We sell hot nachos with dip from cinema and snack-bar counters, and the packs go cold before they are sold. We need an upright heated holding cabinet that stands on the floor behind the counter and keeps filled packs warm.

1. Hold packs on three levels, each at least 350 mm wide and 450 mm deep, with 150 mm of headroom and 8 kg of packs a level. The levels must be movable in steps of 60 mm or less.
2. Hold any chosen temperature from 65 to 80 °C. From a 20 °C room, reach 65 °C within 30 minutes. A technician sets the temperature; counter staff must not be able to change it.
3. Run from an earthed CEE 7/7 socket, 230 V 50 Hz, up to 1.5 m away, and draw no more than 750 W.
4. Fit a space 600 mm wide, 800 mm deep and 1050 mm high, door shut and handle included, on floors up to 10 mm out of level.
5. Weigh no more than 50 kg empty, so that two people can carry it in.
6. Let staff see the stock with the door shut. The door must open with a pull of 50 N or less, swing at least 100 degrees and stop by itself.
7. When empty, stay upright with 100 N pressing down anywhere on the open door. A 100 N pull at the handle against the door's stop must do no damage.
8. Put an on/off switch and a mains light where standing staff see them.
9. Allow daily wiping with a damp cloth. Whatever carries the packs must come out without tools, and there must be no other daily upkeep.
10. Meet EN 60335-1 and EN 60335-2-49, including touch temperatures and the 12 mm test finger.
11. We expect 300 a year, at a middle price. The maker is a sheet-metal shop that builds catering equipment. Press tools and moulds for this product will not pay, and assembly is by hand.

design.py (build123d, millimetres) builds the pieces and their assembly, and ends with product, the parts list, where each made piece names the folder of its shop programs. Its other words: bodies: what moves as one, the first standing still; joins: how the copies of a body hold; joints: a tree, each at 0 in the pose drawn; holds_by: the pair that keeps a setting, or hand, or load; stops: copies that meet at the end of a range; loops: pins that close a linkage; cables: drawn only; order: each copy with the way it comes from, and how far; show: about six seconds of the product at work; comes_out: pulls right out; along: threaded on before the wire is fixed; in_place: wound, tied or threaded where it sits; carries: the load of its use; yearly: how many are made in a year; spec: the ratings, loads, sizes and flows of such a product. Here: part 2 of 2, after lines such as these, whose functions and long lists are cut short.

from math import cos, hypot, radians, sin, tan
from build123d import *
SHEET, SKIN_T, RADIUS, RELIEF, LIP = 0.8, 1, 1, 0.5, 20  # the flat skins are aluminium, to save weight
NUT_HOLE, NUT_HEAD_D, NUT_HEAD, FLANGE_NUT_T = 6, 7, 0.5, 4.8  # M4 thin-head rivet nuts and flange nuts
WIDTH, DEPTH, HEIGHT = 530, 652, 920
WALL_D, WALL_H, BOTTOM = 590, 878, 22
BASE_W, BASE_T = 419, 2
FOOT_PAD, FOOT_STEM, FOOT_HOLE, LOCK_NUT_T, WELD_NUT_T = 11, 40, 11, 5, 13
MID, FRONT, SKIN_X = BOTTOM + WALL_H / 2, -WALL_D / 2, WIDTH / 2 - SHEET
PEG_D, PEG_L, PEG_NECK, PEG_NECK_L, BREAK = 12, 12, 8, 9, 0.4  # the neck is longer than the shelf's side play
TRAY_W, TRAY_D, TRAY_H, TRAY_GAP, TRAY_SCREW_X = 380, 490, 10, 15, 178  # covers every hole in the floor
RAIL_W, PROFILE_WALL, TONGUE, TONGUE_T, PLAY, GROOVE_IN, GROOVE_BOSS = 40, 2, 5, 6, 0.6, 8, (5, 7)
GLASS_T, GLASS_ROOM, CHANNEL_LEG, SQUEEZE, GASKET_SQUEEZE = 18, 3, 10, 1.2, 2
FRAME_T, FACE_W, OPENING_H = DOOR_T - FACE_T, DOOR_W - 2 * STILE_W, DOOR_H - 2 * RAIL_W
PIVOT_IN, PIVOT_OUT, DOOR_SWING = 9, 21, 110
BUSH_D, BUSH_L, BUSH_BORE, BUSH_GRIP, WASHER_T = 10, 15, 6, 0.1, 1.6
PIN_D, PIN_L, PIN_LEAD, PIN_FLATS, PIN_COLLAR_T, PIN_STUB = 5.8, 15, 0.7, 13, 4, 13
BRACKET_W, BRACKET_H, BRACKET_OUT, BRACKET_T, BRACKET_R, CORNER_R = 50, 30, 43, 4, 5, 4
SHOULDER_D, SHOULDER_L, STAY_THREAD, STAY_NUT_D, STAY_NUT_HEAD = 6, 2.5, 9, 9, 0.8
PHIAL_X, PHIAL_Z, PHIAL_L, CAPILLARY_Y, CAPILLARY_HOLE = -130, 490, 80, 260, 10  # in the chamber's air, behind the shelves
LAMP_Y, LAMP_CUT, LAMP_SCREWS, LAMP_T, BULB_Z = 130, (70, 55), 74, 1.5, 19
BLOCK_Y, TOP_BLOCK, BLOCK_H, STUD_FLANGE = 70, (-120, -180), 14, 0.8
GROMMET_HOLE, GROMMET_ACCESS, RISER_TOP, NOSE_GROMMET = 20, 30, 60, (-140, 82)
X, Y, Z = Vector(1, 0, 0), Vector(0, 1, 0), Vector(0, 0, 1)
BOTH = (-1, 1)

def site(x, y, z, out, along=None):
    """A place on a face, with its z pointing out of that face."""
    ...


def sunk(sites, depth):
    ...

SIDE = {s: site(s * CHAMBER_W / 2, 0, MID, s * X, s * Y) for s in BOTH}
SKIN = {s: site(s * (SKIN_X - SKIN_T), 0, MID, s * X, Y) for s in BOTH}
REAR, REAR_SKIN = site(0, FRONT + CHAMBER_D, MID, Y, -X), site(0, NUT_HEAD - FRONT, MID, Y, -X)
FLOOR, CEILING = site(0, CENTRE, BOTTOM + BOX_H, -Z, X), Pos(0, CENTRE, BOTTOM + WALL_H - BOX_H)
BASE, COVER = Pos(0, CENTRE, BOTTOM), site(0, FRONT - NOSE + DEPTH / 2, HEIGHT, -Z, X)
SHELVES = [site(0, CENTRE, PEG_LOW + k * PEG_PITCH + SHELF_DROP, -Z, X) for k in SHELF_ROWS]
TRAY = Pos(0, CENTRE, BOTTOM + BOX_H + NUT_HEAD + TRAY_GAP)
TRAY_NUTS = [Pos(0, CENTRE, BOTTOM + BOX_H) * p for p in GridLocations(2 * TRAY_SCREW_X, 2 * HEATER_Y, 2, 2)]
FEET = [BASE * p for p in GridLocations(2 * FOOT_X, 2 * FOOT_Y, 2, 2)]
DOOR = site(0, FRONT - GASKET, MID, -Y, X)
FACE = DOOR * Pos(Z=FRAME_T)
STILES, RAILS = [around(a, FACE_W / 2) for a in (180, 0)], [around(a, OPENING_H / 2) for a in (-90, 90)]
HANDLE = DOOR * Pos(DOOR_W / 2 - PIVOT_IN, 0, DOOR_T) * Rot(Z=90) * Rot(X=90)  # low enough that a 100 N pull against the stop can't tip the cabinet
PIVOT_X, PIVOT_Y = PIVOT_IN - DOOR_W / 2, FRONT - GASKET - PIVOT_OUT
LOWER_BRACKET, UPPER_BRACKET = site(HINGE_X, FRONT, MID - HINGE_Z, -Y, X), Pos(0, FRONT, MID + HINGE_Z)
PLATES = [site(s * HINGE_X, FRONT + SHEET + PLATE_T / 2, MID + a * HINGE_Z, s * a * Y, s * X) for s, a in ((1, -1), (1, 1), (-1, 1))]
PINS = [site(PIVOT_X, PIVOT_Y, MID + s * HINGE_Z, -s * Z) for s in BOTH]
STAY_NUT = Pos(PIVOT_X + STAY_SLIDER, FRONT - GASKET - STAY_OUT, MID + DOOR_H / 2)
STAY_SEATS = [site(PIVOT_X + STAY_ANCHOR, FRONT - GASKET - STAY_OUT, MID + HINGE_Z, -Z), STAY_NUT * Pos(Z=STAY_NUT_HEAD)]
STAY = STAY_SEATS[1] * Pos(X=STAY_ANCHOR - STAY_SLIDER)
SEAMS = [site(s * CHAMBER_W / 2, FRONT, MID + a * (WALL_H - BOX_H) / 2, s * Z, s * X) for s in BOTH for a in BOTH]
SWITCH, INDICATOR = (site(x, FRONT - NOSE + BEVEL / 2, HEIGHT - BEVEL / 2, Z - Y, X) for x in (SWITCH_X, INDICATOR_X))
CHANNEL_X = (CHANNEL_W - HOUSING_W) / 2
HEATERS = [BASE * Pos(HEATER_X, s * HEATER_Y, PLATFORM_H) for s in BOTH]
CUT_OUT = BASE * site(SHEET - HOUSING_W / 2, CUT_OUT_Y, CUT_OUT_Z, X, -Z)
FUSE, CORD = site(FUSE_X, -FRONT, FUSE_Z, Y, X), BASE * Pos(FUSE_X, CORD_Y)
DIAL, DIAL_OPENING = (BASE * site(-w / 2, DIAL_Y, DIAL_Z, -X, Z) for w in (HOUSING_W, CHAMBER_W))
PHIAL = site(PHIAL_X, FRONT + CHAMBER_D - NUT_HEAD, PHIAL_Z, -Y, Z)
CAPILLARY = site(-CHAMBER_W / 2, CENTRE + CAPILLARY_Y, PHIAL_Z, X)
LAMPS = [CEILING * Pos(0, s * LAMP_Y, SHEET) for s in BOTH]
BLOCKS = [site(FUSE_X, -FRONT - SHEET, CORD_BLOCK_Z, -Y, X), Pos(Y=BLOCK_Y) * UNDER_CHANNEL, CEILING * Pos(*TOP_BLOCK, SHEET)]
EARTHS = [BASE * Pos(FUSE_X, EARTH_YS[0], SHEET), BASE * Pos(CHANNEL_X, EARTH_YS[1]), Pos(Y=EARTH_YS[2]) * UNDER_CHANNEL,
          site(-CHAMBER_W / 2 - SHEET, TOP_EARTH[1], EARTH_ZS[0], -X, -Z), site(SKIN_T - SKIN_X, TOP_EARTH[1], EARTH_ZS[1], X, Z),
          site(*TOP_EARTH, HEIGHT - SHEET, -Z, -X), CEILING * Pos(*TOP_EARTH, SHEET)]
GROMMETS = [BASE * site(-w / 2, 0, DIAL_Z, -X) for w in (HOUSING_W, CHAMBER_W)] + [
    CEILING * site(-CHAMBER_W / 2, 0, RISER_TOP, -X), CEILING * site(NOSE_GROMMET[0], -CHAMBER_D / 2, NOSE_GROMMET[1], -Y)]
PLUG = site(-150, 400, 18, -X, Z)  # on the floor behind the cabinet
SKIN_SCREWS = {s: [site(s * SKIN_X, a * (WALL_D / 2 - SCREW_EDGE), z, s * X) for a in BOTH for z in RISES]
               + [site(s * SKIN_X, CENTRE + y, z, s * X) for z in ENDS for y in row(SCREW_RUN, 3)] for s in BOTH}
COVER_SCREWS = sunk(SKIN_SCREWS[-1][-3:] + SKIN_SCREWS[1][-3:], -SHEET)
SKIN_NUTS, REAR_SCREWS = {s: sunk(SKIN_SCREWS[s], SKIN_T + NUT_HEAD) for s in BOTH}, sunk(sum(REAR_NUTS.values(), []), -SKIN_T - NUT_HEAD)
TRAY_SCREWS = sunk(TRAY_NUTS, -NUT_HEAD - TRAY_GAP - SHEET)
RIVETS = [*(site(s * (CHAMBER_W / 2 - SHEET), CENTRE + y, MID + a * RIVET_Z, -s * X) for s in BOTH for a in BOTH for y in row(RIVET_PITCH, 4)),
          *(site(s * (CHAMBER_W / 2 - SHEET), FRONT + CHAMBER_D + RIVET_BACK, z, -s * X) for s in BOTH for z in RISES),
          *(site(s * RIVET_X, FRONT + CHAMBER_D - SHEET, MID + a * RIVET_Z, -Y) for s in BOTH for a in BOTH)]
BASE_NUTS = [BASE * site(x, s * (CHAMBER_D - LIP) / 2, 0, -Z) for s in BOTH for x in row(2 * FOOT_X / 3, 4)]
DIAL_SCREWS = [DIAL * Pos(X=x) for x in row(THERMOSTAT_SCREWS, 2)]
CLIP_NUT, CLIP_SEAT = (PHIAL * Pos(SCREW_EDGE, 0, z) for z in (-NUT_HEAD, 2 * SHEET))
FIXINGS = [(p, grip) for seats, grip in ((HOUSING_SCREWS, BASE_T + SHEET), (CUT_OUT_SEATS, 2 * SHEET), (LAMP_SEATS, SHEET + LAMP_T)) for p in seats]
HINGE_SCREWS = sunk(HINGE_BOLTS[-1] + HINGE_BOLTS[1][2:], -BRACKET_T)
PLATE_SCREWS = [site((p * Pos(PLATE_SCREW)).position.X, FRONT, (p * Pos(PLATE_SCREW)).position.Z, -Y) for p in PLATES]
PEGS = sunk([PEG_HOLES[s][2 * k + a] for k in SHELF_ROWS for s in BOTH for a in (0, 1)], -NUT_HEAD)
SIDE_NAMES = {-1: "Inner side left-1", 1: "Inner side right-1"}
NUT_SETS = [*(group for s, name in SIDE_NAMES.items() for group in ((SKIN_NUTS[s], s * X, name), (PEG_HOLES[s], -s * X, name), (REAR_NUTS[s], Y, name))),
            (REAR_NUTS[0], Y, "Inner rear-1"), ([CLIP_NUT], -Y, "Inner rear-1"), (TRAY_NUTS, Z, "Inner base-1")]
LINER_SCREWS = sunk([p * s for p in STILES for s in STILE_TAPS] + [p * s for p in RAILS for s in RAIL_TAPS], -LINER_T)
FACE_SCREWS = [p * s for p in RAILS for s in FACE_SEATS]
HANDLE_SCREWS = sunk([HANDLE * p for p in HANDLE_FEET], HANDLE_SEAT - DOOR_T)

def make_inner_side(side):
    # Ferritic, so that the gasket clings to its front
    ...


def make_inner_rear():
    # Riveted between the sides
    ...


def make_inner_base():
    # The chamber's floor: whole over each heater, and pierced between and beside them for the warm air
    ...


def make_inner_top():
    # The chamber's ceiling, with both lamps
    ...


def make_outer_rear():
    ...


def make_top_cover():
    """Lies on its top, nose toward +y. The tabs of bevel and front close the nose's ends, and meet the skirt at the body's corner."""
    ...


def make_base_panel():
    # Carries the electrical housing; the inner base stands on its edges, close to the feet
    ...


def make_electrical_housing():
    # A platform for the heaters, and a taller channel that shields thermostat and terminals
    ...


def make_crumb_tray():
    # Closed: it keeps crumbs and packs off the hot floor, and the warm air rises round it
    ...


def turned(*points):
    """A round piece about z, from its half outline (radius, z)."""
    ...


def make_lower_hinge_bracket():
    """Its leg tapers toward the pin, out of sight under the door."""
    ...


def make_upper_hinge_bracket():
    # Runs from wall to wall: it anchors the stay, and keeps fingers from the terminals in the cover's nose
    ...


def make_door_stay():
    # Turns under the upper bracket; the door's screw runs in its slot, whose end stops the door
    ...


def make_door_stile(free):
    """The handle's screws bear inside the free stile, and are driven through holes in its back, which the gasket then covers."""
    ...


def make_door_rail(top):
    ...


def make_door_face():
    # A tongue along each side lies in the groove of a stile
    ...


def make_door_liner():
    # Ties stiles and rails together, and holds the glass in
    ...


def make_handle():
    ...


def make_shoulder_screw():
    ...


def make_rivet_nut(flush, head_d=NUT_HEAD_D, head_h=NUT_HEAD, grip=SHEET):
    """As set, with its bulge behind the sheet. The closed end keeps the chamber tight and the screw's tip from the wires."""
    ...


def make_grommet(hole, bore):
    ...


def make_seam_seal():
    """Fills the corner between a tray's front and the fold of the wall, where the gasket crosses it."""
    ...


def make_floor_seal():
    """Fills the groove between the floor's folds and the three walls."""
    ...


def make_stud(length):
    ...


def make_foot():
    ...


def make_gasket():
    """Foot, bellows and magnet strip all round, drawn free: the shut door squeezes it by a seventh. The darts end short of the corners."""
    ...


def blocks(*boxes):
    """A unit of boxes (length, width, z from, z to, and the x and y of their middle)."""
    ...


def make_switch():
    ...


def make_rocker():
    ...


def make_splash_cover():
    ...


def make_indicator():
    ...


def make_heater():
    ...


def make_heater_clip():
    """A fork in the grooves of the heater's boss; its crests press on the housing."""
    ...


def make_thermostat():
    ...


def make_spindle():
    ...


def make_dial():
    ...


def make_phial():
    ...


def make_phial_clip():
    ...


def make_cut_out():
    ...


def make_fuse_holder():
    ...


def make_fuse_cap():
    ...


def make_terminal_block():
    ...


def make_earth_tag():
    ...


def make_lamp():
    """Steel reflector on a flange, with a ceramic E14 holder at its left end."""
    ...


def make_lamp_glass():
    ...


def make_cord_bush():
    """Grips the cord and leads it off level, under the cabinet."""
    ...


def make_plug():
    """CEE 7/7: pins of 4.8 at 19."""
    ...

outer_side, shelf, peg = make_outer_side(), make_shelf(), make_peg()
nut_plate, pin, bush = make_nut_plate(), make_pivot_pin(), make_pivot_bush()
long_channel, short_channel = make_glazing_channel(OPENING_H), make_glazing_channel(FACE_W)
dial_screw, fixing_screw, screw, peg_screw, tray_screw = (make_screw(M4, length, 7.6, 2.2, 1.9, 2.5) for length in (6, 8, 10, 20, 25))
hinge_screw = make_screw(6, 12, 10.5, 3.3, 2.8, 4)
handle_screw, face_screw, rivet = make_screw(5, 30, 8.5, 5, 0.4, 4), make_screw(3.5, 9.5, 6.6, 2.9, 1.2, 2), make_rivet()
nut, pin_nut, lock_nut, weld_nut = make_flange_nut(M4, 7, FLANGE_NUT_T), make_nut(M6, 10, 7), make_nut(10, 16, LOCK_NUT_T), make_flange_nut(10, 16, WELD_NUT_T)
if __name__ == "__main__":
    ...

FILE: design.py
    rivet_nut, flush_nut = make_rivet_nut(False), make_rivet_nut(True)
    foot, heater, heater_clip, block, tag = make_foot(), make_heater(), make_heater_clip(), make_terminal_block(), make_earth_tag()
    lamp, lamp_glass, seam_seal, earth_stud, block_stud = make_lamp(), make_lamp_glass(), make_seam_seal(), make_stud(8), make_stud(20)
    washer = turned((3.2, 0), (6, 0), (6, WASHER_T), (3.2, WASHER_T))

    spacer = turned((2.15, 0), (4, 0), (4, TRAY_GAP), (2.15, TRAY_GAP))
    blank = turned((0, 0), (0, 2.5), (34, 2.5), (34, 0), (31.5, 0), (31.5, -2 * SHEET), (33, -2 * SHEET), (31.5, -4), (29.5, -4), (29.5, 0))
    fuse = turned((0, -22), (2.6, -22), (2.6, -2), (0, -2))
    grommet, stay_screw = make_grommet(GROMMET_HOLE, 15), make_shoulder_screw()
    bulb = turned((0, -17), (7, -17), (7, 6), (12, 14), (12, 28), (8, 36), (0, 39))
    glass = blocks((FACE_W - 2 * GLASS_ROOM, OPENING_H - 2 * GLASS_ROOM, -GLASS_T / 2, GLASS_T / 2, 0, 0))
    assembly = Compound(children=[
        SIDE[-1] * make_inner_side(-1),  # Inner side left
        SIDE[1] * make_inner_side(1),  # Inner side right
        REAR * make_inner_rear(),  # Inner rear
        FLOOR * make_inner_base(),  # Inner base
        CEILING * make_inner_top(),  # Inner top
        *[SKIN[s] * outer_side for s in BOTH],  # Outer side
        REAR_SKIN * make_outer_rear(),  # Outer rear
        COVER * make_top_cover(),  # Top cover
        BASE * make_base_panel(),  # Base panel
        BASE * make_electrical_housing(),  # Electrical housing
        *[p * shelf for p in SHELVES],  # Shelf
        TRAY * make_crumb_tray(),  # Crumb tray
        *[p * spacer for p in sunk(TRAY_NUTS, -NUT_HEAD)],  # Tray spacer
        *[p * tray_screw for p in TRAY_SCREWS],  # Tray screw
        *[p * peg for p in PEGS],  # Peg
        *[p * peg_screw for p in sunk(PEGS, -PEG_L)],  # Peg screw
        LOWER_BRACKET * make_lower_hinge_bracket(),  # Lower hinge bracket
        UPPER_BRACKET * make_upper_hinge_bracket(),  # Upper hinge bracket
        *[p * nut_plate for p in PLATES],  # Nut plate
        *[p * dial_screw for p in PLATE_SCREWS],  # Plate screw
        *[p * pin for p in PINS],  # Pivot pin
        *[p * Pos(Z=-BRACKET_T) * Rot(X=180) * pin_nut for p in PINS],  # Pin nut
        *[p * washer for p in sunk(PINS, -PIN_COLLAR_T)],  # Nylon washer
        *[p * bush for p in sunk(PINS, -PIN_COLLAR_T - WASHER_T)],  # Pivot bush
        *[p * hinge_screw for p in HINGE_SCREWS],  # Hinge screw
        STAY * make_door_stay(),  # Door stay
        *[p * stay_screw for p in STAY_SEATS],  # Stay screw
        STAY_NUT * make_rivet_nut(False, STAY_NUT_D, STAY_NUT_HEAD, PROFILE_WALL),  # Stay nut
        STILES[0] * make_door_stile(False),  # Hinge stile

        STILES[1] * make_door_stile(True),  # Handle stile
        RAILS[0] * make_door_rail(False),  # Bottom rail
        RAILS[1] * make_door_rail(True),  # Top rail
        FACE * make_door_face(),  # Door face
        *[p * face_screw for p in FACE_SCREWS],  # Face screw
        DOOR * Pos(Z=FRAME_T / 2) * glass,  # Double glazing
        *[p * long_channel for p in STILES],  # Long glazing channel
        *[p * short_channel for p in RAILS],  # Short glazing channel
        DOOR * make_door_liner(),  # Door liner
        *[p * screw for p in LINER_SCREWS],  # Liner screw
        DOOR * make_gasket(),  # Magnetic gasket
        *[p * seam_seal for p in SEAMS],  # Seam seal
        FLOOR * make_floor_seal(),  # Floor seal
        HANDLE * make_handle(),  # Handle
        *[p * handle_screw for p in HANDLE_SCREWS],  # Handle screw
        *[Pos(Z=-BOTTOM) * p * foot for p in FEET],  # Levelling foot
        *[p * lock_nut for p in sunk(FEET, BASE_T + LOCK_NUT_T)],  # Lock nut
        *[p * weld_nut for p in FEET],  # Weld nut
        SWITCH * make_switch(),  # Switch
        SWITCH * make_rocker(),  # Rocker
        SWITCH * make_splash_cover(),  # Splash cover
        INDICATOR * make_indicator(),  # Mains indicator
        *[p * heater for p in HEATERS],  # Heater
        *[p * heater_clip for p in sunk(HEATERS, SHEET)],  # Heater clip
        DIAL * make_thermostat(),  # Thermostat
        DIAL * make_spindle(),  # Thermostat spindle
        DIAL * make_dial(),  # Dial
        *[p * dial_screw for p in DIAL_SCREWS],  # Thermostat screw
        DIAL_OPENING * Pos(Z=SHEET) * blank,  # Blanking grommet
        PHIAL * make_phial(),  # Sensor phial
        PHIAL * make_phial_clip(),  # Phial clip
        CLIP_SEAT * screw,  # Clip screw
        CAPILLARY * make_grommet(CAPILLARY_HOLE, 1.5),  # Capillary grommet
        CUT_OUT * make_cut_out(),  # Thermal cut-out
        FUSE * make_fuse_holder(),  # Fuse holder
        FUSE * fuse,  # Fuse
        FUSE * make_fuse_cap(),  # Fuse cap
        *[p * lamp for p in LAMPS],  # Lamp holder
        *[p * site(-LAMP_CUT[0] / 2, 0, BULB_Z, X) * bulb for p in LAMPS],  # Bulb
        *[p * lamp_glass for p in LAMPS],  # Lamp glass
        *[p * block for p in BLOCKS],  # Terminal block
        *[p * block_stud for p in BLOCKS],  # Block stud
        *[p * nut for p in sunk(BLOCKS, -BLOCK_H)],  # Block nut
        *[p * earth_stud for p in EARTHS[:4] + EARTHS[5:]],  # Earth stud
        EARTHS[4] * earth_stud,  # Skin stud
        *[p * tag for p in sunk(EARTHS, -STUD_FLANGE)],  # Earth tag
        *[p * nut for p in sunk(EARTHS, -STUD_FLANGE - SHEET)],  # Earth nut
        *[p * grommet for p in GROMMETS],  # Grommet
        CORD * make_cord_bush(),  # Strain relief
        PLUG * make_plug(),  # Mains plug

        *[p * rivet for p in RIVETS],  # Rivet
        *[p * rivet_nut for sites, way, panel in NUT_SETS for p in sites],  # Rivet nut
        *[p * screw for s in BOTH for p in SKIN_SCREWS[s][:-3]],  # Side screw
        *[p * screw for p in REAR_SCREWS],  # Rear screw
        *[p * screw for p in COVER_SCREWS],  # Cover screw
        *[p * flush_nut for p in BASE_NUTS],  # Flush nut
        *[p * screw for p in sunk(BASE_NUTS, -BASE_T)],  # Base screw
        *[p * fixing_screw for p, grip in FIXINGS],  # Fixing screw
        *[p * Pos(Z=-grip) * Rot(X=180) * nut for p, grip in FIXINGS],  # Fixing nut
    ])


def made(folder, material="stainless steel 430", finish="stainless steel", **more):
    return {"folder": folder, "material": material, "finish": finish, **more}


def bought(name, material="stainless steel 304", finish="stainless steel", **more):
    return {"bought": name, "material": material, "finish": finish, **more}


def thread(male, d, pitch, start, end, place=Pos()):
    return {"male": male, "d": d, "pitch": pitch, "from": tuple((place * Pos(Z=start)).position), "to": tuple((place * Pos(Z=end)).position)}


def copies(name, last, first=1):
    return [f"{name}-{k}" for k in range(first, last + 1)]


def put(what, way, travel=60):
    return {"put": what if isinstance(what, list) else [what], "from": tuple(way), "travel": travel}


def at(place, x=0, y=0, z=0):
    return (place * Pos(x, y, z)).position


def wire(colour, *points, d=2):
    ways = [(b - a).normalized() for a, b in zip(points[:1] + points[:-1], points[1:] + points[-1:])]
    return {"d": d, "finish": colour, "through": [["cabinet", tuple(p), tuple(w)] for p, w in zip(points, ways)]}


def riser(k):
    """Lane k up the hollow left wall, from the housing to the top tray."""
    return [GROMMETS[g].position + (x, 2.4 * (k - 2), z) for g, x, z in (
        (0, 10, 0), (0, -12, 0), (1, 8, 0), (1, -14, 0), (1, -28, 20), (1, -28, 50), (2, -28, -50), (2, -28, -20), (2, -14, 0), (2, 8, 0), (2, 20, 0))]


def nose(k):
    """Lane k from the top tray into the cover's nose."""
    return [GROMMETS[3].position + (2.2 * (k - 2.5), y, 0) for y in (30, 8, -8)]


def pole(block, side, end):
    """Into one end of a terminal block's live (-1) or neutral (1) pole."""
    return [at(BLOCKS[block], 10 * side, y * end, BLOCK_H / 2) for y in (24, 8)]


def blade(side, end):
    """Onto a switch tab: live (-1) or neutral (1), supply (-1) or load (1)."""
    return [at(SWITCH, 5.5 * side, 6 * end, z) for z in (-32, -26)]


def earth(k):
    """Into the tag on an earth stud: the cord's in the left wall, base panel, housing, left wall, left skin, cover, ceiling."""
    return [at(EARTHS[k], 0, y, z) for y, z in ((36, 18), (24, 4), (15, 3))]


def bond(k, *via):
    return wire(EARTH, *earth(k)[::-1], *via, *earth(k + 1))


# Wiring: cord > block > fuse > switch > thermostat > cut-out > heaters; lamps straight from the switch; indicator across its supply side
# The wires are 1 mm2 silicone with insulated receptacles, drawn without their ties and service loops
CORES, EARTH = ((-1, "brown rubber"), (1, "blue rubber")), "green rubber"
CABLES = [
    # The 2 m cord is drawn short
    wire("black rubber", at(PLUG, z=-49), at(PLUG, -6, 0, -90), Vector(-70, 350, 4), at(CORD, 60, 85, -18), at(CORD, 5, 55, -12), at(CORD, 0, 25, -6), at(CORD, 0, 2, -6), d=7),
    wire(EARTH, at(CORD, 0, -2, 2), at(CORD, 0, -2, 25), at(CORD, 8, -6, 45), *earth(0)),
    bond(1), bond(2, *riser(2)[:6]), bond(3), bond(4, *riser(2)[6:]), bond(5),
    wire(EARTH, *earth(6)[::-1], at(LAMPS[1], -90, 36, 20), at(LAMPS[1], -40, 36, 14), at(LAMPS[1], -20, 33.5, 11)),
    wire(EARTH, at(LAMPS[1], -20, 33.5, 11), at(LAMPS[1], -20, 36, 45), at(LAMPS[1], -20, 0, 60), at(LAMPS[0], -20, 60, 30), at(LAMPS[0], -20, 33.5, 11)),
    wire("brown rubber", *pole(0, -1, 1)[::-1], at(FUSE, 0, 20, -55), at(FUSE, z=-50), at(FUSE, z=-33)),
    wire("brown rubber", at(FUSE, -6.5, 0, -29), at(FUSE, -8, 0, -60), *riser(0)[6:], *nose(0), *blade(-1, -1)),
    wire("blue rubber", *pole(0, 1, 1)[::-1], at(FUSE, 12, 0, -40), *riser(1)[6:], *nose(1), *blade(1, -1)),
    wire("brown rubber", *blade(-1, 1)[::-1], *nose(2)[::-1], *riser(4)[::-1], at(BASE, -130, 40, 38), at(DIAL, 0, -50, -46), at(DIAL, 10, -16, -40), at(DIAL, 10, 0, -38)),
    wire("brown rubber", at(DIAL, -10, 0, -40), at(DIAL, -10, -16, -48), at(CUT_OUT, 4, 70, 10.4), at(CUT_OUT, 0, 36, 10.4), at(CUT_OUT, 0, 16, 10.4)),
    wire("brown rubber", at(CUT_OUT, 0, -16, 10.4), at(CUT_OUT, 0, -36, 10.4), at(CUT_OUT, -4, -36, 20), at(BASE, CHANNEL_X - 10, 20, 64), *pole(1, -1, 1)),
    wire("blue rubber", *blade(1, 1)[::-1], *nose(3)[::-1], *riser(3)[::-1], at(BASE, -125, 20, 55), *pole(1, 1, 1)),
    # The thermostat's capillary, in a glass-fibre sleeve
    wire("stainless steel", at(DIAL, 0, -19, -16), at(DIAL, 0, -60, -16), *riser(1)[:6], *(at(CAPILLARY, z=z) for z in (-25, -6, 6)),
         *(at(PHIAL, 0, PHIAL_L / 2 + y, 3 + SHEET) for y in (10, 0)), d=1.4),
]
for side, colour in CORES:
    CABLES += [
        wire(colour, at(CORD, 1.5 * side, 1, 2), at(CORD, 3 * side, 2, 35), at(CORD, 8 * side, 15, 75), *pole(0, side, -1)),
        wire(colour, *blade(side, -1)[::-1], at(INDICATOR, -20, -12, -34), at(INDICATOR, 2.5 * side, 0, -32), at(INDICATOR, 2.5 * side, 0, -25)),
        wire(colour, *blade(side, 1)[::-1], *nose(4 + (side > 0))[::-1], *pole(2, side, -1)),
        *[wire(colour, *pole(2, side, 1)[::-1], *(at(p, x, -8 * side, BULB_Z) for x in (-100 - 6 * side, -84, -72))) for p in LAMPS],
        # The heaters' own leads are nickel wire in ceramic beads, drawn smooth
        *[wire("white", at(p, 10 * side, 0, -14), at(p, 10 * side - 8, 0, -26), at(BASE, -115, 105 + 4 * side, 14), at(BASE, CHANNEL_X + 10 * side, 110, 50), *pole(1, side, -1))
          for p in HEATERS]]

ANTHRACITE, SWITCH_UNIT, THERMOSTAT_UNIT = "#484d52", "double-pole rocker switch 250 V 16 A, green neon, with bezel and splash cover", "capillary thermostat 30-90 C 250 V 16 A"
LAMP_UNIT, FUSE_UNIT = "oven lamp 230 V 25 W E14 with glass", "snap-in fuse holder with cap and 5 x 20 fuse T4A H 250 V"
NUT_NAMES = iter(copies("Rivet nut", sum(len(sites) for sites, way, panel in NUT_SETS)))
RIVET_NUTS = [([next(NUT_NAMES) for p in sites], way, panel) for sites, way, panel in NUT_SETS] + [(copies("Flush nut", 8), -Z, "Inner base-1")]
STUD_PANELS = {"Earth stud": [SIDE_NAMES[-1], "Base panel-1", "Electrical housing-1", SIDE_NAMES[-1], "Top cover-1", "Inner top-1"],
               "Skin stud": ["Outer side-1"],
               "Block stud": [SIDE_NAMES[-1], "Electrical housing-1", "Inner top-1"]}
product = {
    "name": "Heated holding cabinet for nachos",
    "yearly": 300,
    "pieces": {
        **{name: made(name.lower().replace(" ", "_")) for name in (
            "Inner side left", "Inner side right", "Inner rear", "Inner base", "Inner top", "Top cover")},
        **{name: made(name.lower().replace(" ", "_"), "aluminium 5052-H32", "aluminium") for name in ("Outer side", "Outer rear")},
        **{name: made(name.lower().replace(" ", "_"), "stainless steel 304") for name in (
            "Base panel", "Electrical housing", "Shelf", "Crumb tray", "Lower hinge bracket", "Upper hinge bracket", "Nut plate", "Door stay")},
        "Peg": made("peg", "stainless steel 303"),
        "Pivot pin": made("pivot_pin", "stainless steel 420"),
        "Pivot bush": made("pivot_bush", "acetal (POM)", "black plastic"),
        **{name: made(name.lower().replace(" ", "_"), "aluminium 6063-T6", f"{ANTHRACITE} paint") for name in ("Hinge stile", "Handle stile", "Bottom rail", "Top rail")},
        "Door face": made("door_face", "phenolic laminate", f"{ANTHRACITE} plastic"),
        "Door liner": made("door_liner", "aluminium 5052-H32", "aluminium"),
        # Closed-cell silicone sponge
        **{name: made(name.lower().replace(" ", "_"), "foam", "black rubber") for name in ("Long glazing channel", "Short glazing channel")},
        "Handle": made("handle", "aluminium 6061-T6", "aluminium"),
        "Double glazing": bought("silicone-sealed unit of toughened glass 3-12-3, 460 x 708", "glass", "clear", grams=5200),
        "Magnetic gasket": bought("push-in magnetic door gasket 522 x 790 x 14, pull 25 N a metre", "silicone", "black rubber", grams=450),
        "Seam seal": bought("food-grade polymer sealant for 120 C", "rubber", "grey rubber"),
        "Floor seal": bought("food-grade silicone sealant for 200 C", "silicone", "grey rubber"),
        "Switch": bought(SWITCH_UNIT, "PA6 V0", "black plastic", grams=14),
        "Rocker": bought(SWITCH_UNIT, "PC V0", "#1c9c4a plastic", grams=3),
        "Splash cover": bought(SWITCH_UNIT, "silicone", "clear", grams=2),
        "Mains indicator": bought("snap-in LED indicator 230 V, red", "PC V0", "#c0281e plastic", grams=4),
        "Heater": bought("ceramic infrared heater 230 V 250 W, 245 x 60, with beaded leads", "ceramic", "white", grams=200),
        "Heater clip": bought("spring clip for ceramic heater", "stainless spring steel 301", flexible=True),
        "Thermostat": bought(THERMOSTAT_UNIT, "steel", "zinc steel", grams=70, threads=[thread(False, 4, 0.7, -SHEET, -10, DIAL.inverse() * p) for p in DIAL_SCREWS]),
        "Thermostat spindle": bought(THERMOSTAT_UNIT, "steel", "zinc steel"),
        "Dial": bought("thermostat knob with spring clip, for 6 x 4.6 spindle", "PA6-GF30", "black plastic"),
        "Sensor phial": bought(THERMOSTAT_UNIT),
        "Phial clip": bought("P-clip 6"),
        # Once tripped it stays open until the cabinet is switched off and has cooled
        "Thermal cut-out": bought("self-holding thermal cut-out 150 C 250 V 16 A", "ceramic", "white", grams=8),
        **{name: bought(FUSE_UNIT, "PA6 V0", "black plastic") for name in ("Fuse holder", "Fuse cap")},
        "Fuse": bought(FUSE_UNIT, "ceramic", "white", grams=1),
        "Lamp holder": bought(LAMP_UNIT, "steel", "zinc steel", grams=110),
        "Bulb": bought(LAMP_UNIT, "glass", "clear", grams=12),
        "Lamp glass": bought(LAMP_UNIT, "glass", "clear", grams=40),
        "Terminal block": bought("porcelain terminal block, 2 poles, 250 V 16 A", "ceramic", "white", grams=25),
        **{name: bought(f"large-flange weld stud M4x{length}", threads=[thread(True, 4, 0.7, STUD_FLANGE, length)]) for name, length in (("Earth stud", 8), ("Block stud", 20))},
        # Aluminium, to weld to the left skin
        "Skin stud": bought("large-flange aluminium weld stud M4x8", "aluminium 5052-H32", "aluminium", threads=[thread(True, 4, 0.7, STUD_FLANGE, 8)]),
        "Earth tag": bought("crimp ring terminal M4", "copper", "tin"),
        "Grommet": bought("open grommet 20", "silicone", "black rubber"),
        "Capillary grommet": bought("slit grommet 10, bore 1.5", "silicone", "black rubber"),
        "Blanking grommet": bought("blanking grommet 63", "silicone", "black rubber"),
        "Strain relief": bought("right-angle strain relief bush, cord clamp for 7 mm", "PA6", "black plastic"),
        "Mains plug": bought("earthed plug CEE 7/7 on 2 m of H05RR-F 3G1.0", "rubber", "black rubber", grams=60),
        # The pad is nylon
        "Levelling foot": bought("levelling foot M10x40", "steel", "black plastic", grams=40, threads=[thread(True, 10, 1.5, FOOT_PAD, FOOT_PAD + FOOT_STEM)]),
        "Weld nut": bought("flanged weld nut DIN 977 M10", threads=[thread(False, 10, 1.5, 0, WELD_NUT_T)]),
        **{name: bought(f"knurled rivet nut M4, {head} head, closed end", set=True, threads=[thread(False, 4, 0.7, -2.5, -10)])
           for name, head in (("Rivet nut", "thin"), ("Flush nut", "small countersunk"))},
        "Stay nut": bought("knurled rivet nut M4, flat head, closed end", set=True, threads=[thread(False, 4, 0.7, -3.7, -10)]),
        "Stay screw": bought("low-head shoulder screw 6 x 2.5, M4, with a thread-locking patch", "alloy steel 42CrMo4", "zinc steel", threads=[thread(True, 4, 0.7, 0, -STAY_THREAD)]),
        **{f"{name} nut": bought("serrated flange nut DIN 6923 M4", threads=[thread(False, 4, 0.7, 0, FLANGE_NUT_T)]) for name in ("Earth", "Block", "Fixing")},
        "Nylon washer": {"bought": "NYLON M6"},
        "Tray spacer": bought("round spacer for M4, 8 x 15"),
        "Rivet": bought("RIVET 4x1.6"),  # closed-end blind rivets
        **{name: bought(standard) for name, standard in {
            "Hinge screw": "ISO7380 M6x12", "Handle screw": "ISO4762 M5x30",  # both with a thread-locking patch
            "Lock nut": "ISO4035 M10", "Pin nut": "ISO7040 M6", "Face screw": "TAPPING 3.5x9.5", "Peg screw": "ISO7380 M4x20", "Tray screw": "ISO7380 M4x25",
            "Thermostat screw": "ISO7380 M4x6", "Plate screw": "ISO7380 M4x6", "Fixing screw": "ISO7380 M4x8"}.items()},
        **{f"{name} screw": bought("ISO7380 M4x10") for name in ("Side", "Rear", "Cover", "Base", "Liner", "Clip")},
    },
    "bodies": {
        "cabinet": ["Inner base-1"],
        "door": [f"{name}-1" for name in ("Hinge stile", "Handle stile", "Bottom rail", "Top rail", "Door face", "Double glazing", "Door liner", "Magnetic gasket", "Handle", "Stay nut")]
        + [c for name in ("Long glazing channel", "Short glazing channel", "Handle screw", "Pivot bush") for c in copies(name, 2)]
        + copies("Liner screw", 16) + copies("Face screw", 6) + ["Stay screw-2"],
        "stay": ["Door stay-1"],
        "rocker": ["Rocker-1"],
        "dial": ["Thermostat spindle-1", "Dial-1"],
        **{f"foot {k}": [f"Levelling foot-{k}", f"Lock nut-{k}"] for k in range(1, 5)},  # the nut is run back up to the panel after each setting
    },
    "joins": [
        *[[c, "Base panel-1", "weld"] for c in copies("Weld nut", 4)],  # projection welds
        *[[f"{name}-{k}", panel, "weld"] for name, panels in STUD_PANELS.items() for k, panel in enumerate(panels, 1)],  # capacitor-discharge welds
        *[[c, panel, "stake"] for nuts, way, panel in RIVET_NUTS for c in nuts], ["Stay nut-1", "Top rail-1", "stake"],
        *[[f"Shelf-{k // 4 + 1}", f"Peg-{k + 1}", "rests"] for k in range(12)],
        *[[c, "Hinge stile-1", "press"] for c in copies("Pivot bush", 2)],
        *[[c, "Magnetic gasket-1", "snap"] for c in ("Hinge stile-1", "Handle stile-1", "Bottom rail-1", "Top rail-1")],
        ["Floor seal-1", "Inner base-1", "glue"], *[[f"Seam seal-{k + 1}", SIDE_NAMES[BOTH[k // 2]], "glue"] for k in range(4)],
        ["Switch-1", "Top cover-1", "snap"], ["Mains indicator-1", "Top cover-1", "snap"], ["Strain relief-1", SIDE_NAMES[-1], "snap"], ["Fuse holder-1", SIDE_NAMES[-1], "snap"],
        *[[f"Heater clip-{k}", f"Heater-{k}", "clamp"] for k in (1, 2)], ["Phial clip-1", "Sensor phial-1", "clamp"],
        ["Dial-1", "Thermostat spindle-1", "press"],  # pushed on; its spring clip grips the flat
    ],

    "joints": [
        # The gasket's magnets hold the door shut; open, it swings free as far as its stay
        {"name": "door", "type": "hinge", "on": "cabinet", "moves": "door", "at": [PIVOT_X, PIVOT_Y, MID], "axis": [0, 0, -1], "range": [0, DOOR_SWING],
         "holds_by": ["Magnetic gasket-1", "Inner side right-1"]},
        {"name": "stay", "type": "hinge", "on": "cabinet", "moves": "stay", "at": tuple(at(STAY_SEATS[0])), "axis": [0, 0, -1]},
        {"name": "switch", "type": "hinge", "on": "cabinet", "moves": "rocker", "at": tuple(at(SWITCH)), "axis": [-1, 0, 0], "range": [0, 17], "holds_by": ["Rocker-1", "Switch-1"]},
        {"name": "dial", "type": "hinge", "on": "cabinet", "moves": "dial", "at": tuple(at(DIAL)), "axis": [1, 0, 0], "range": [-135, 135],
         "holds_by": ["Thermostat spindle-1", "Thermostat-1"]},
        # The feet keep their whole thread for 16 mm, and come out at 29
        *[{"name": f"foot {k}", "type": "screw", "on": "cabinet", "moves": f"foot {k}", "at": tuple(at(p)), "axis": [0, 0, -1], "pitch": 1.5, "range": [0, 360 * (FOOT_PAD + FOOT_STEM - BOTTOM) / 1.5],
           "comes_out": True, "holds_by": [f"Lock nut-{k}", "Base panel-1"]} for k, p in enumerate(FEET, 1)],
    ],
    "stops": [{"joint": "door", "at": 0, "between": ["Magnetic gasket-1", "Inner side right-1"]},
              {"joint": "door", "at": DOOR_SWING, "between": ["Stay screw-2", "Door stay-1"]}],
    "loops": [{"between": ["stay", "door"], "type": "slot", "at": tuple(at(STAY_SEATS[1])), "axis": [0, 0, 1], "along": [1, 0, 0]}],
    "cables": CABLES,
    "order": [
        {"group": "top", "steps": [
            {"put": ["Inner top-1"]}, put(["Earth stud-6", "Block stud-3"], Z, 120), put(["Earth tag-7", "Terminal block-3"], Z, 120), put(["Earth nut-7", "Block nut-3"], Z, 120),
            *[put([f"Lamp holder-{k}", f"Bulb-{k}", f"Lamp glass-{k}"], Z, 120) for k in (1, 2)], put(copies("Fixing screw", 10, 7), -Z), put(copies("Fixing nut", 10, 7), Z, 120),
            put("Grommet-4", -Y)]},
        {"group": "housing", "steps": [
            {"put": ["Electrical housing-1"]}, put(["Earth stud-3", "Block stud-2"], -Z, 90), put(["Earth tag-3", "Terminal block-2"], -Z, 90),
            put(["Earth nut-3", "Block nut-2"], -Z, 90), put("Thermal cut-out-1", -Z, 90),
            {"put": copies("Fixing screw", 6, 5), "path": [[20, 0, 0], [0, 0, -80]]}, put(copies("Fixing nut", 6, 5), -X),
            put(copies("Heater", 2), Z, 90), {"put": copies("Heater clip", 2), "path": [[55, 0, 0], [0, 0, -50]]},
            {"put": ["Thermostat-1", "Thermostat spindle-1"], "path": [[18, 0, 0], [0, 0, -70]]}, put(copies("Thermostat screw", 2), -X), put(["Dial-1", "Grommet-1"], -X)]},
        {"group": "base", "steps": [
            {"put": ["Base panel-1"]}, put(copies("Weld nut", 4) + ["Earth stud-2"], Z), put("Earth tag-2", Z), put("Earth nut-2", Z),
            put("@housing", Z), put(copies("Fixing screw", 4), -Z), put(copies("Fixing nut", 4), Z, 90)]},
        *[{"group": f"foot {k}", "steps": [{"put": [f"Levelling foot-{k}"]}, put(f"Lock nut-{k}", Z)]} for k in range(1, 5)],
        {"group": "glass", "steps": [
            {"put": ["Double glazing-1"]}, put("Long glazing channel-1", -X), put("Long glazing channel-2", X), put("Short glazing channel-1", -Z), put("Short glazing channel-2", Z)]},
        {"group": "door", "steps": [
            {"put": ["Door face-1"]}, put("Hinge stile-1", -X), put("Handle stile-1", X), put("Pivot bush-1", -Z), put("Pivot bush-2", Z), put(["Bottom rail-1", "Top rail-1"], Y), put("Stay nut-1", Z),
            put("Handle-1", -Y), put(copies("Handle screw", 2) + copies("Face screw", 6), Y), put("@glass", Y), put("Door liner-1", Y), put(copies("Liner screw", 16), Y), put("Magnetic gasket-1", Y)]},
        *[{"group": f"{name} hinge", "steps": [{"put": [f"{name} hinge bracket-1"]}, put(f"Pivot pin-{k}", way), put(f"Pin nut-{k}", -way), put(f"Nylon washer-{k}", way), *more]}
          for k, name, way, more in ((1, "Lower", Z, []), (2, "Upper", -Z, [put("Door stay-1", -Z), put("Stay screw-1", -Z)]))],
        {"group": "left wall", "steps": [
            {"put": [SIDE_NAMES[-1]]}, put("Earth stud-1", Z), put("Earth stud-4", -X), put("Block stud-1", -Y), put("Earth tag-1", Z), put("Earth nut-1", Z), put("Earth tag-4", -X), put("Earth nut-4", -X),
            put("Terminal block-1", -Y), put("Block nut-1", -Y), put(["Fuse holder-1", "Fuse-1", "Fuse cap-1"], Y)]},
        *[{"group": group, "steps": [{"put": [panel]}, *(put(c, way, 80) for c in (stud, f"Earth tag-{k}", f"Earth nut-{k}")), *more]}
          for group, panel, stud, k, way, more in (("left skin", "Outer side-1", "Skin stud-1", 5, X, []), ("cover", "Top cover-1", "Earth stud-5", 6, -Z, [put(["Switch-1", "Rocker-1", "Splash cover-1"], Z - Y), put("Mains indicator-1", Z - Y)]))],
        {"put": ["Inner base-1"]}, put("Grommet-2", -X), put("@left wall", -X), put("Inner side right-1", X), put("Inner rear-1", Y), put("@top", Z, 120), put("Grommet-3", -X),
        put(copies("Rivet", 8) + copies("Rivet", 20, 17), X), put(copies("Rivet", 16, 9) + copies("Rivet", 24, 21), -X), put(copies("Rivet", 28, 25), -Y),
        *[put(nuts, way) for nuts, way, panel in RIVET_NUTS], {"put": copies("Seam seal", 4), "in_place": "poured"}, {"put": ["Floor seal-1"], "in_place": "poured"},
        put("@base", -Z, 120), put(copies("Base screw", 8), -Z), *[put(f"@foot {k}", -Z) for k in range(1, 5)], put("Blanking grommet-1", -X), put("Strain relief-1", -Z),
        # The phial is led up the left wall on its capillary and through the hole, before the slit grommet goes in
        put("Sensor phial-1", -Y), put("Phial clip-1", -X), put("Clip screw-1", -Y), put("Capillary grommet-1", X),
        put(copies("Tray spacer", 4), Z), {"put": ["Crumb tray-1"], "path": [[0, 0, 15], [0, -540, 0]]}, put(copies("Tray screw", 4), Z),
        *[put([f"{name}-{k + 1}" for k in range(12) if k // 2 % 2 == wall], way) for name in ("Peg", "Peg screw") for wall, way in enumerate((X, -X))],
        {"put": copies("Shelf", 3), "path": [[0, 0, 15], [0, -540, 0]]},
        *[{"put": [f"Nut plate-{k}"], "path": [[0, 40, 0], [0, 0, z], [x, 0, 0]]} for k, x, z in ((1, -60, 20), (2, -60, -20), (3, 60, -20))], put(copies("Plate screw", 3), -Y),
        put("@door", -Y),  # on blocks until both hinges are on
        put("@Lower hinge", -Z), put(copies("Hinge screw", 2), -Y), put("@Upper hinge", Z), put(copies("Hinge screw", 6, 3), -Y), put("Stay screw-2", Z),
        put("@left skin", -X), put("Outer side-2", X), put("Outer rear-1", Y),
        put(copies("Side screw", 11), -X), put(copies("Side screw", 22, 12), X), put(copies("Rear screw", 14), Y),
        put("@cover", Z, 80), put(copies("Cover screw", 3), -X), put(copies("Cover screw", 6, 4), X), put("Mains plug-1", Z),
    ],
    "show": [{"move": {"switch": 17}, "seconds": 0.6}, {"light": True, "seconds": 0.8}, {"move": {"door": DOOR_SWING}, "seconds": 2},
             {"light": True, "seconds": 0.8}, {"move": {"door": 0}, "seconds": 1.8}],
    "carries": [{"on": copies("Shelf", 3), "newtons": 300}],  # 100 N a shelf
    "spec": {"volts": 230, "watts": 550, "grams": 48000, "size": [WIDTH, None, HEIGHT], "hot": {c: 380 for c in copies("Heater", 2)},
             "loads": [{"joint": "door", "newtons": 100}, {"on": "Handle-1", "newtons": 150, "way": [0, 0, -1]}]},
}
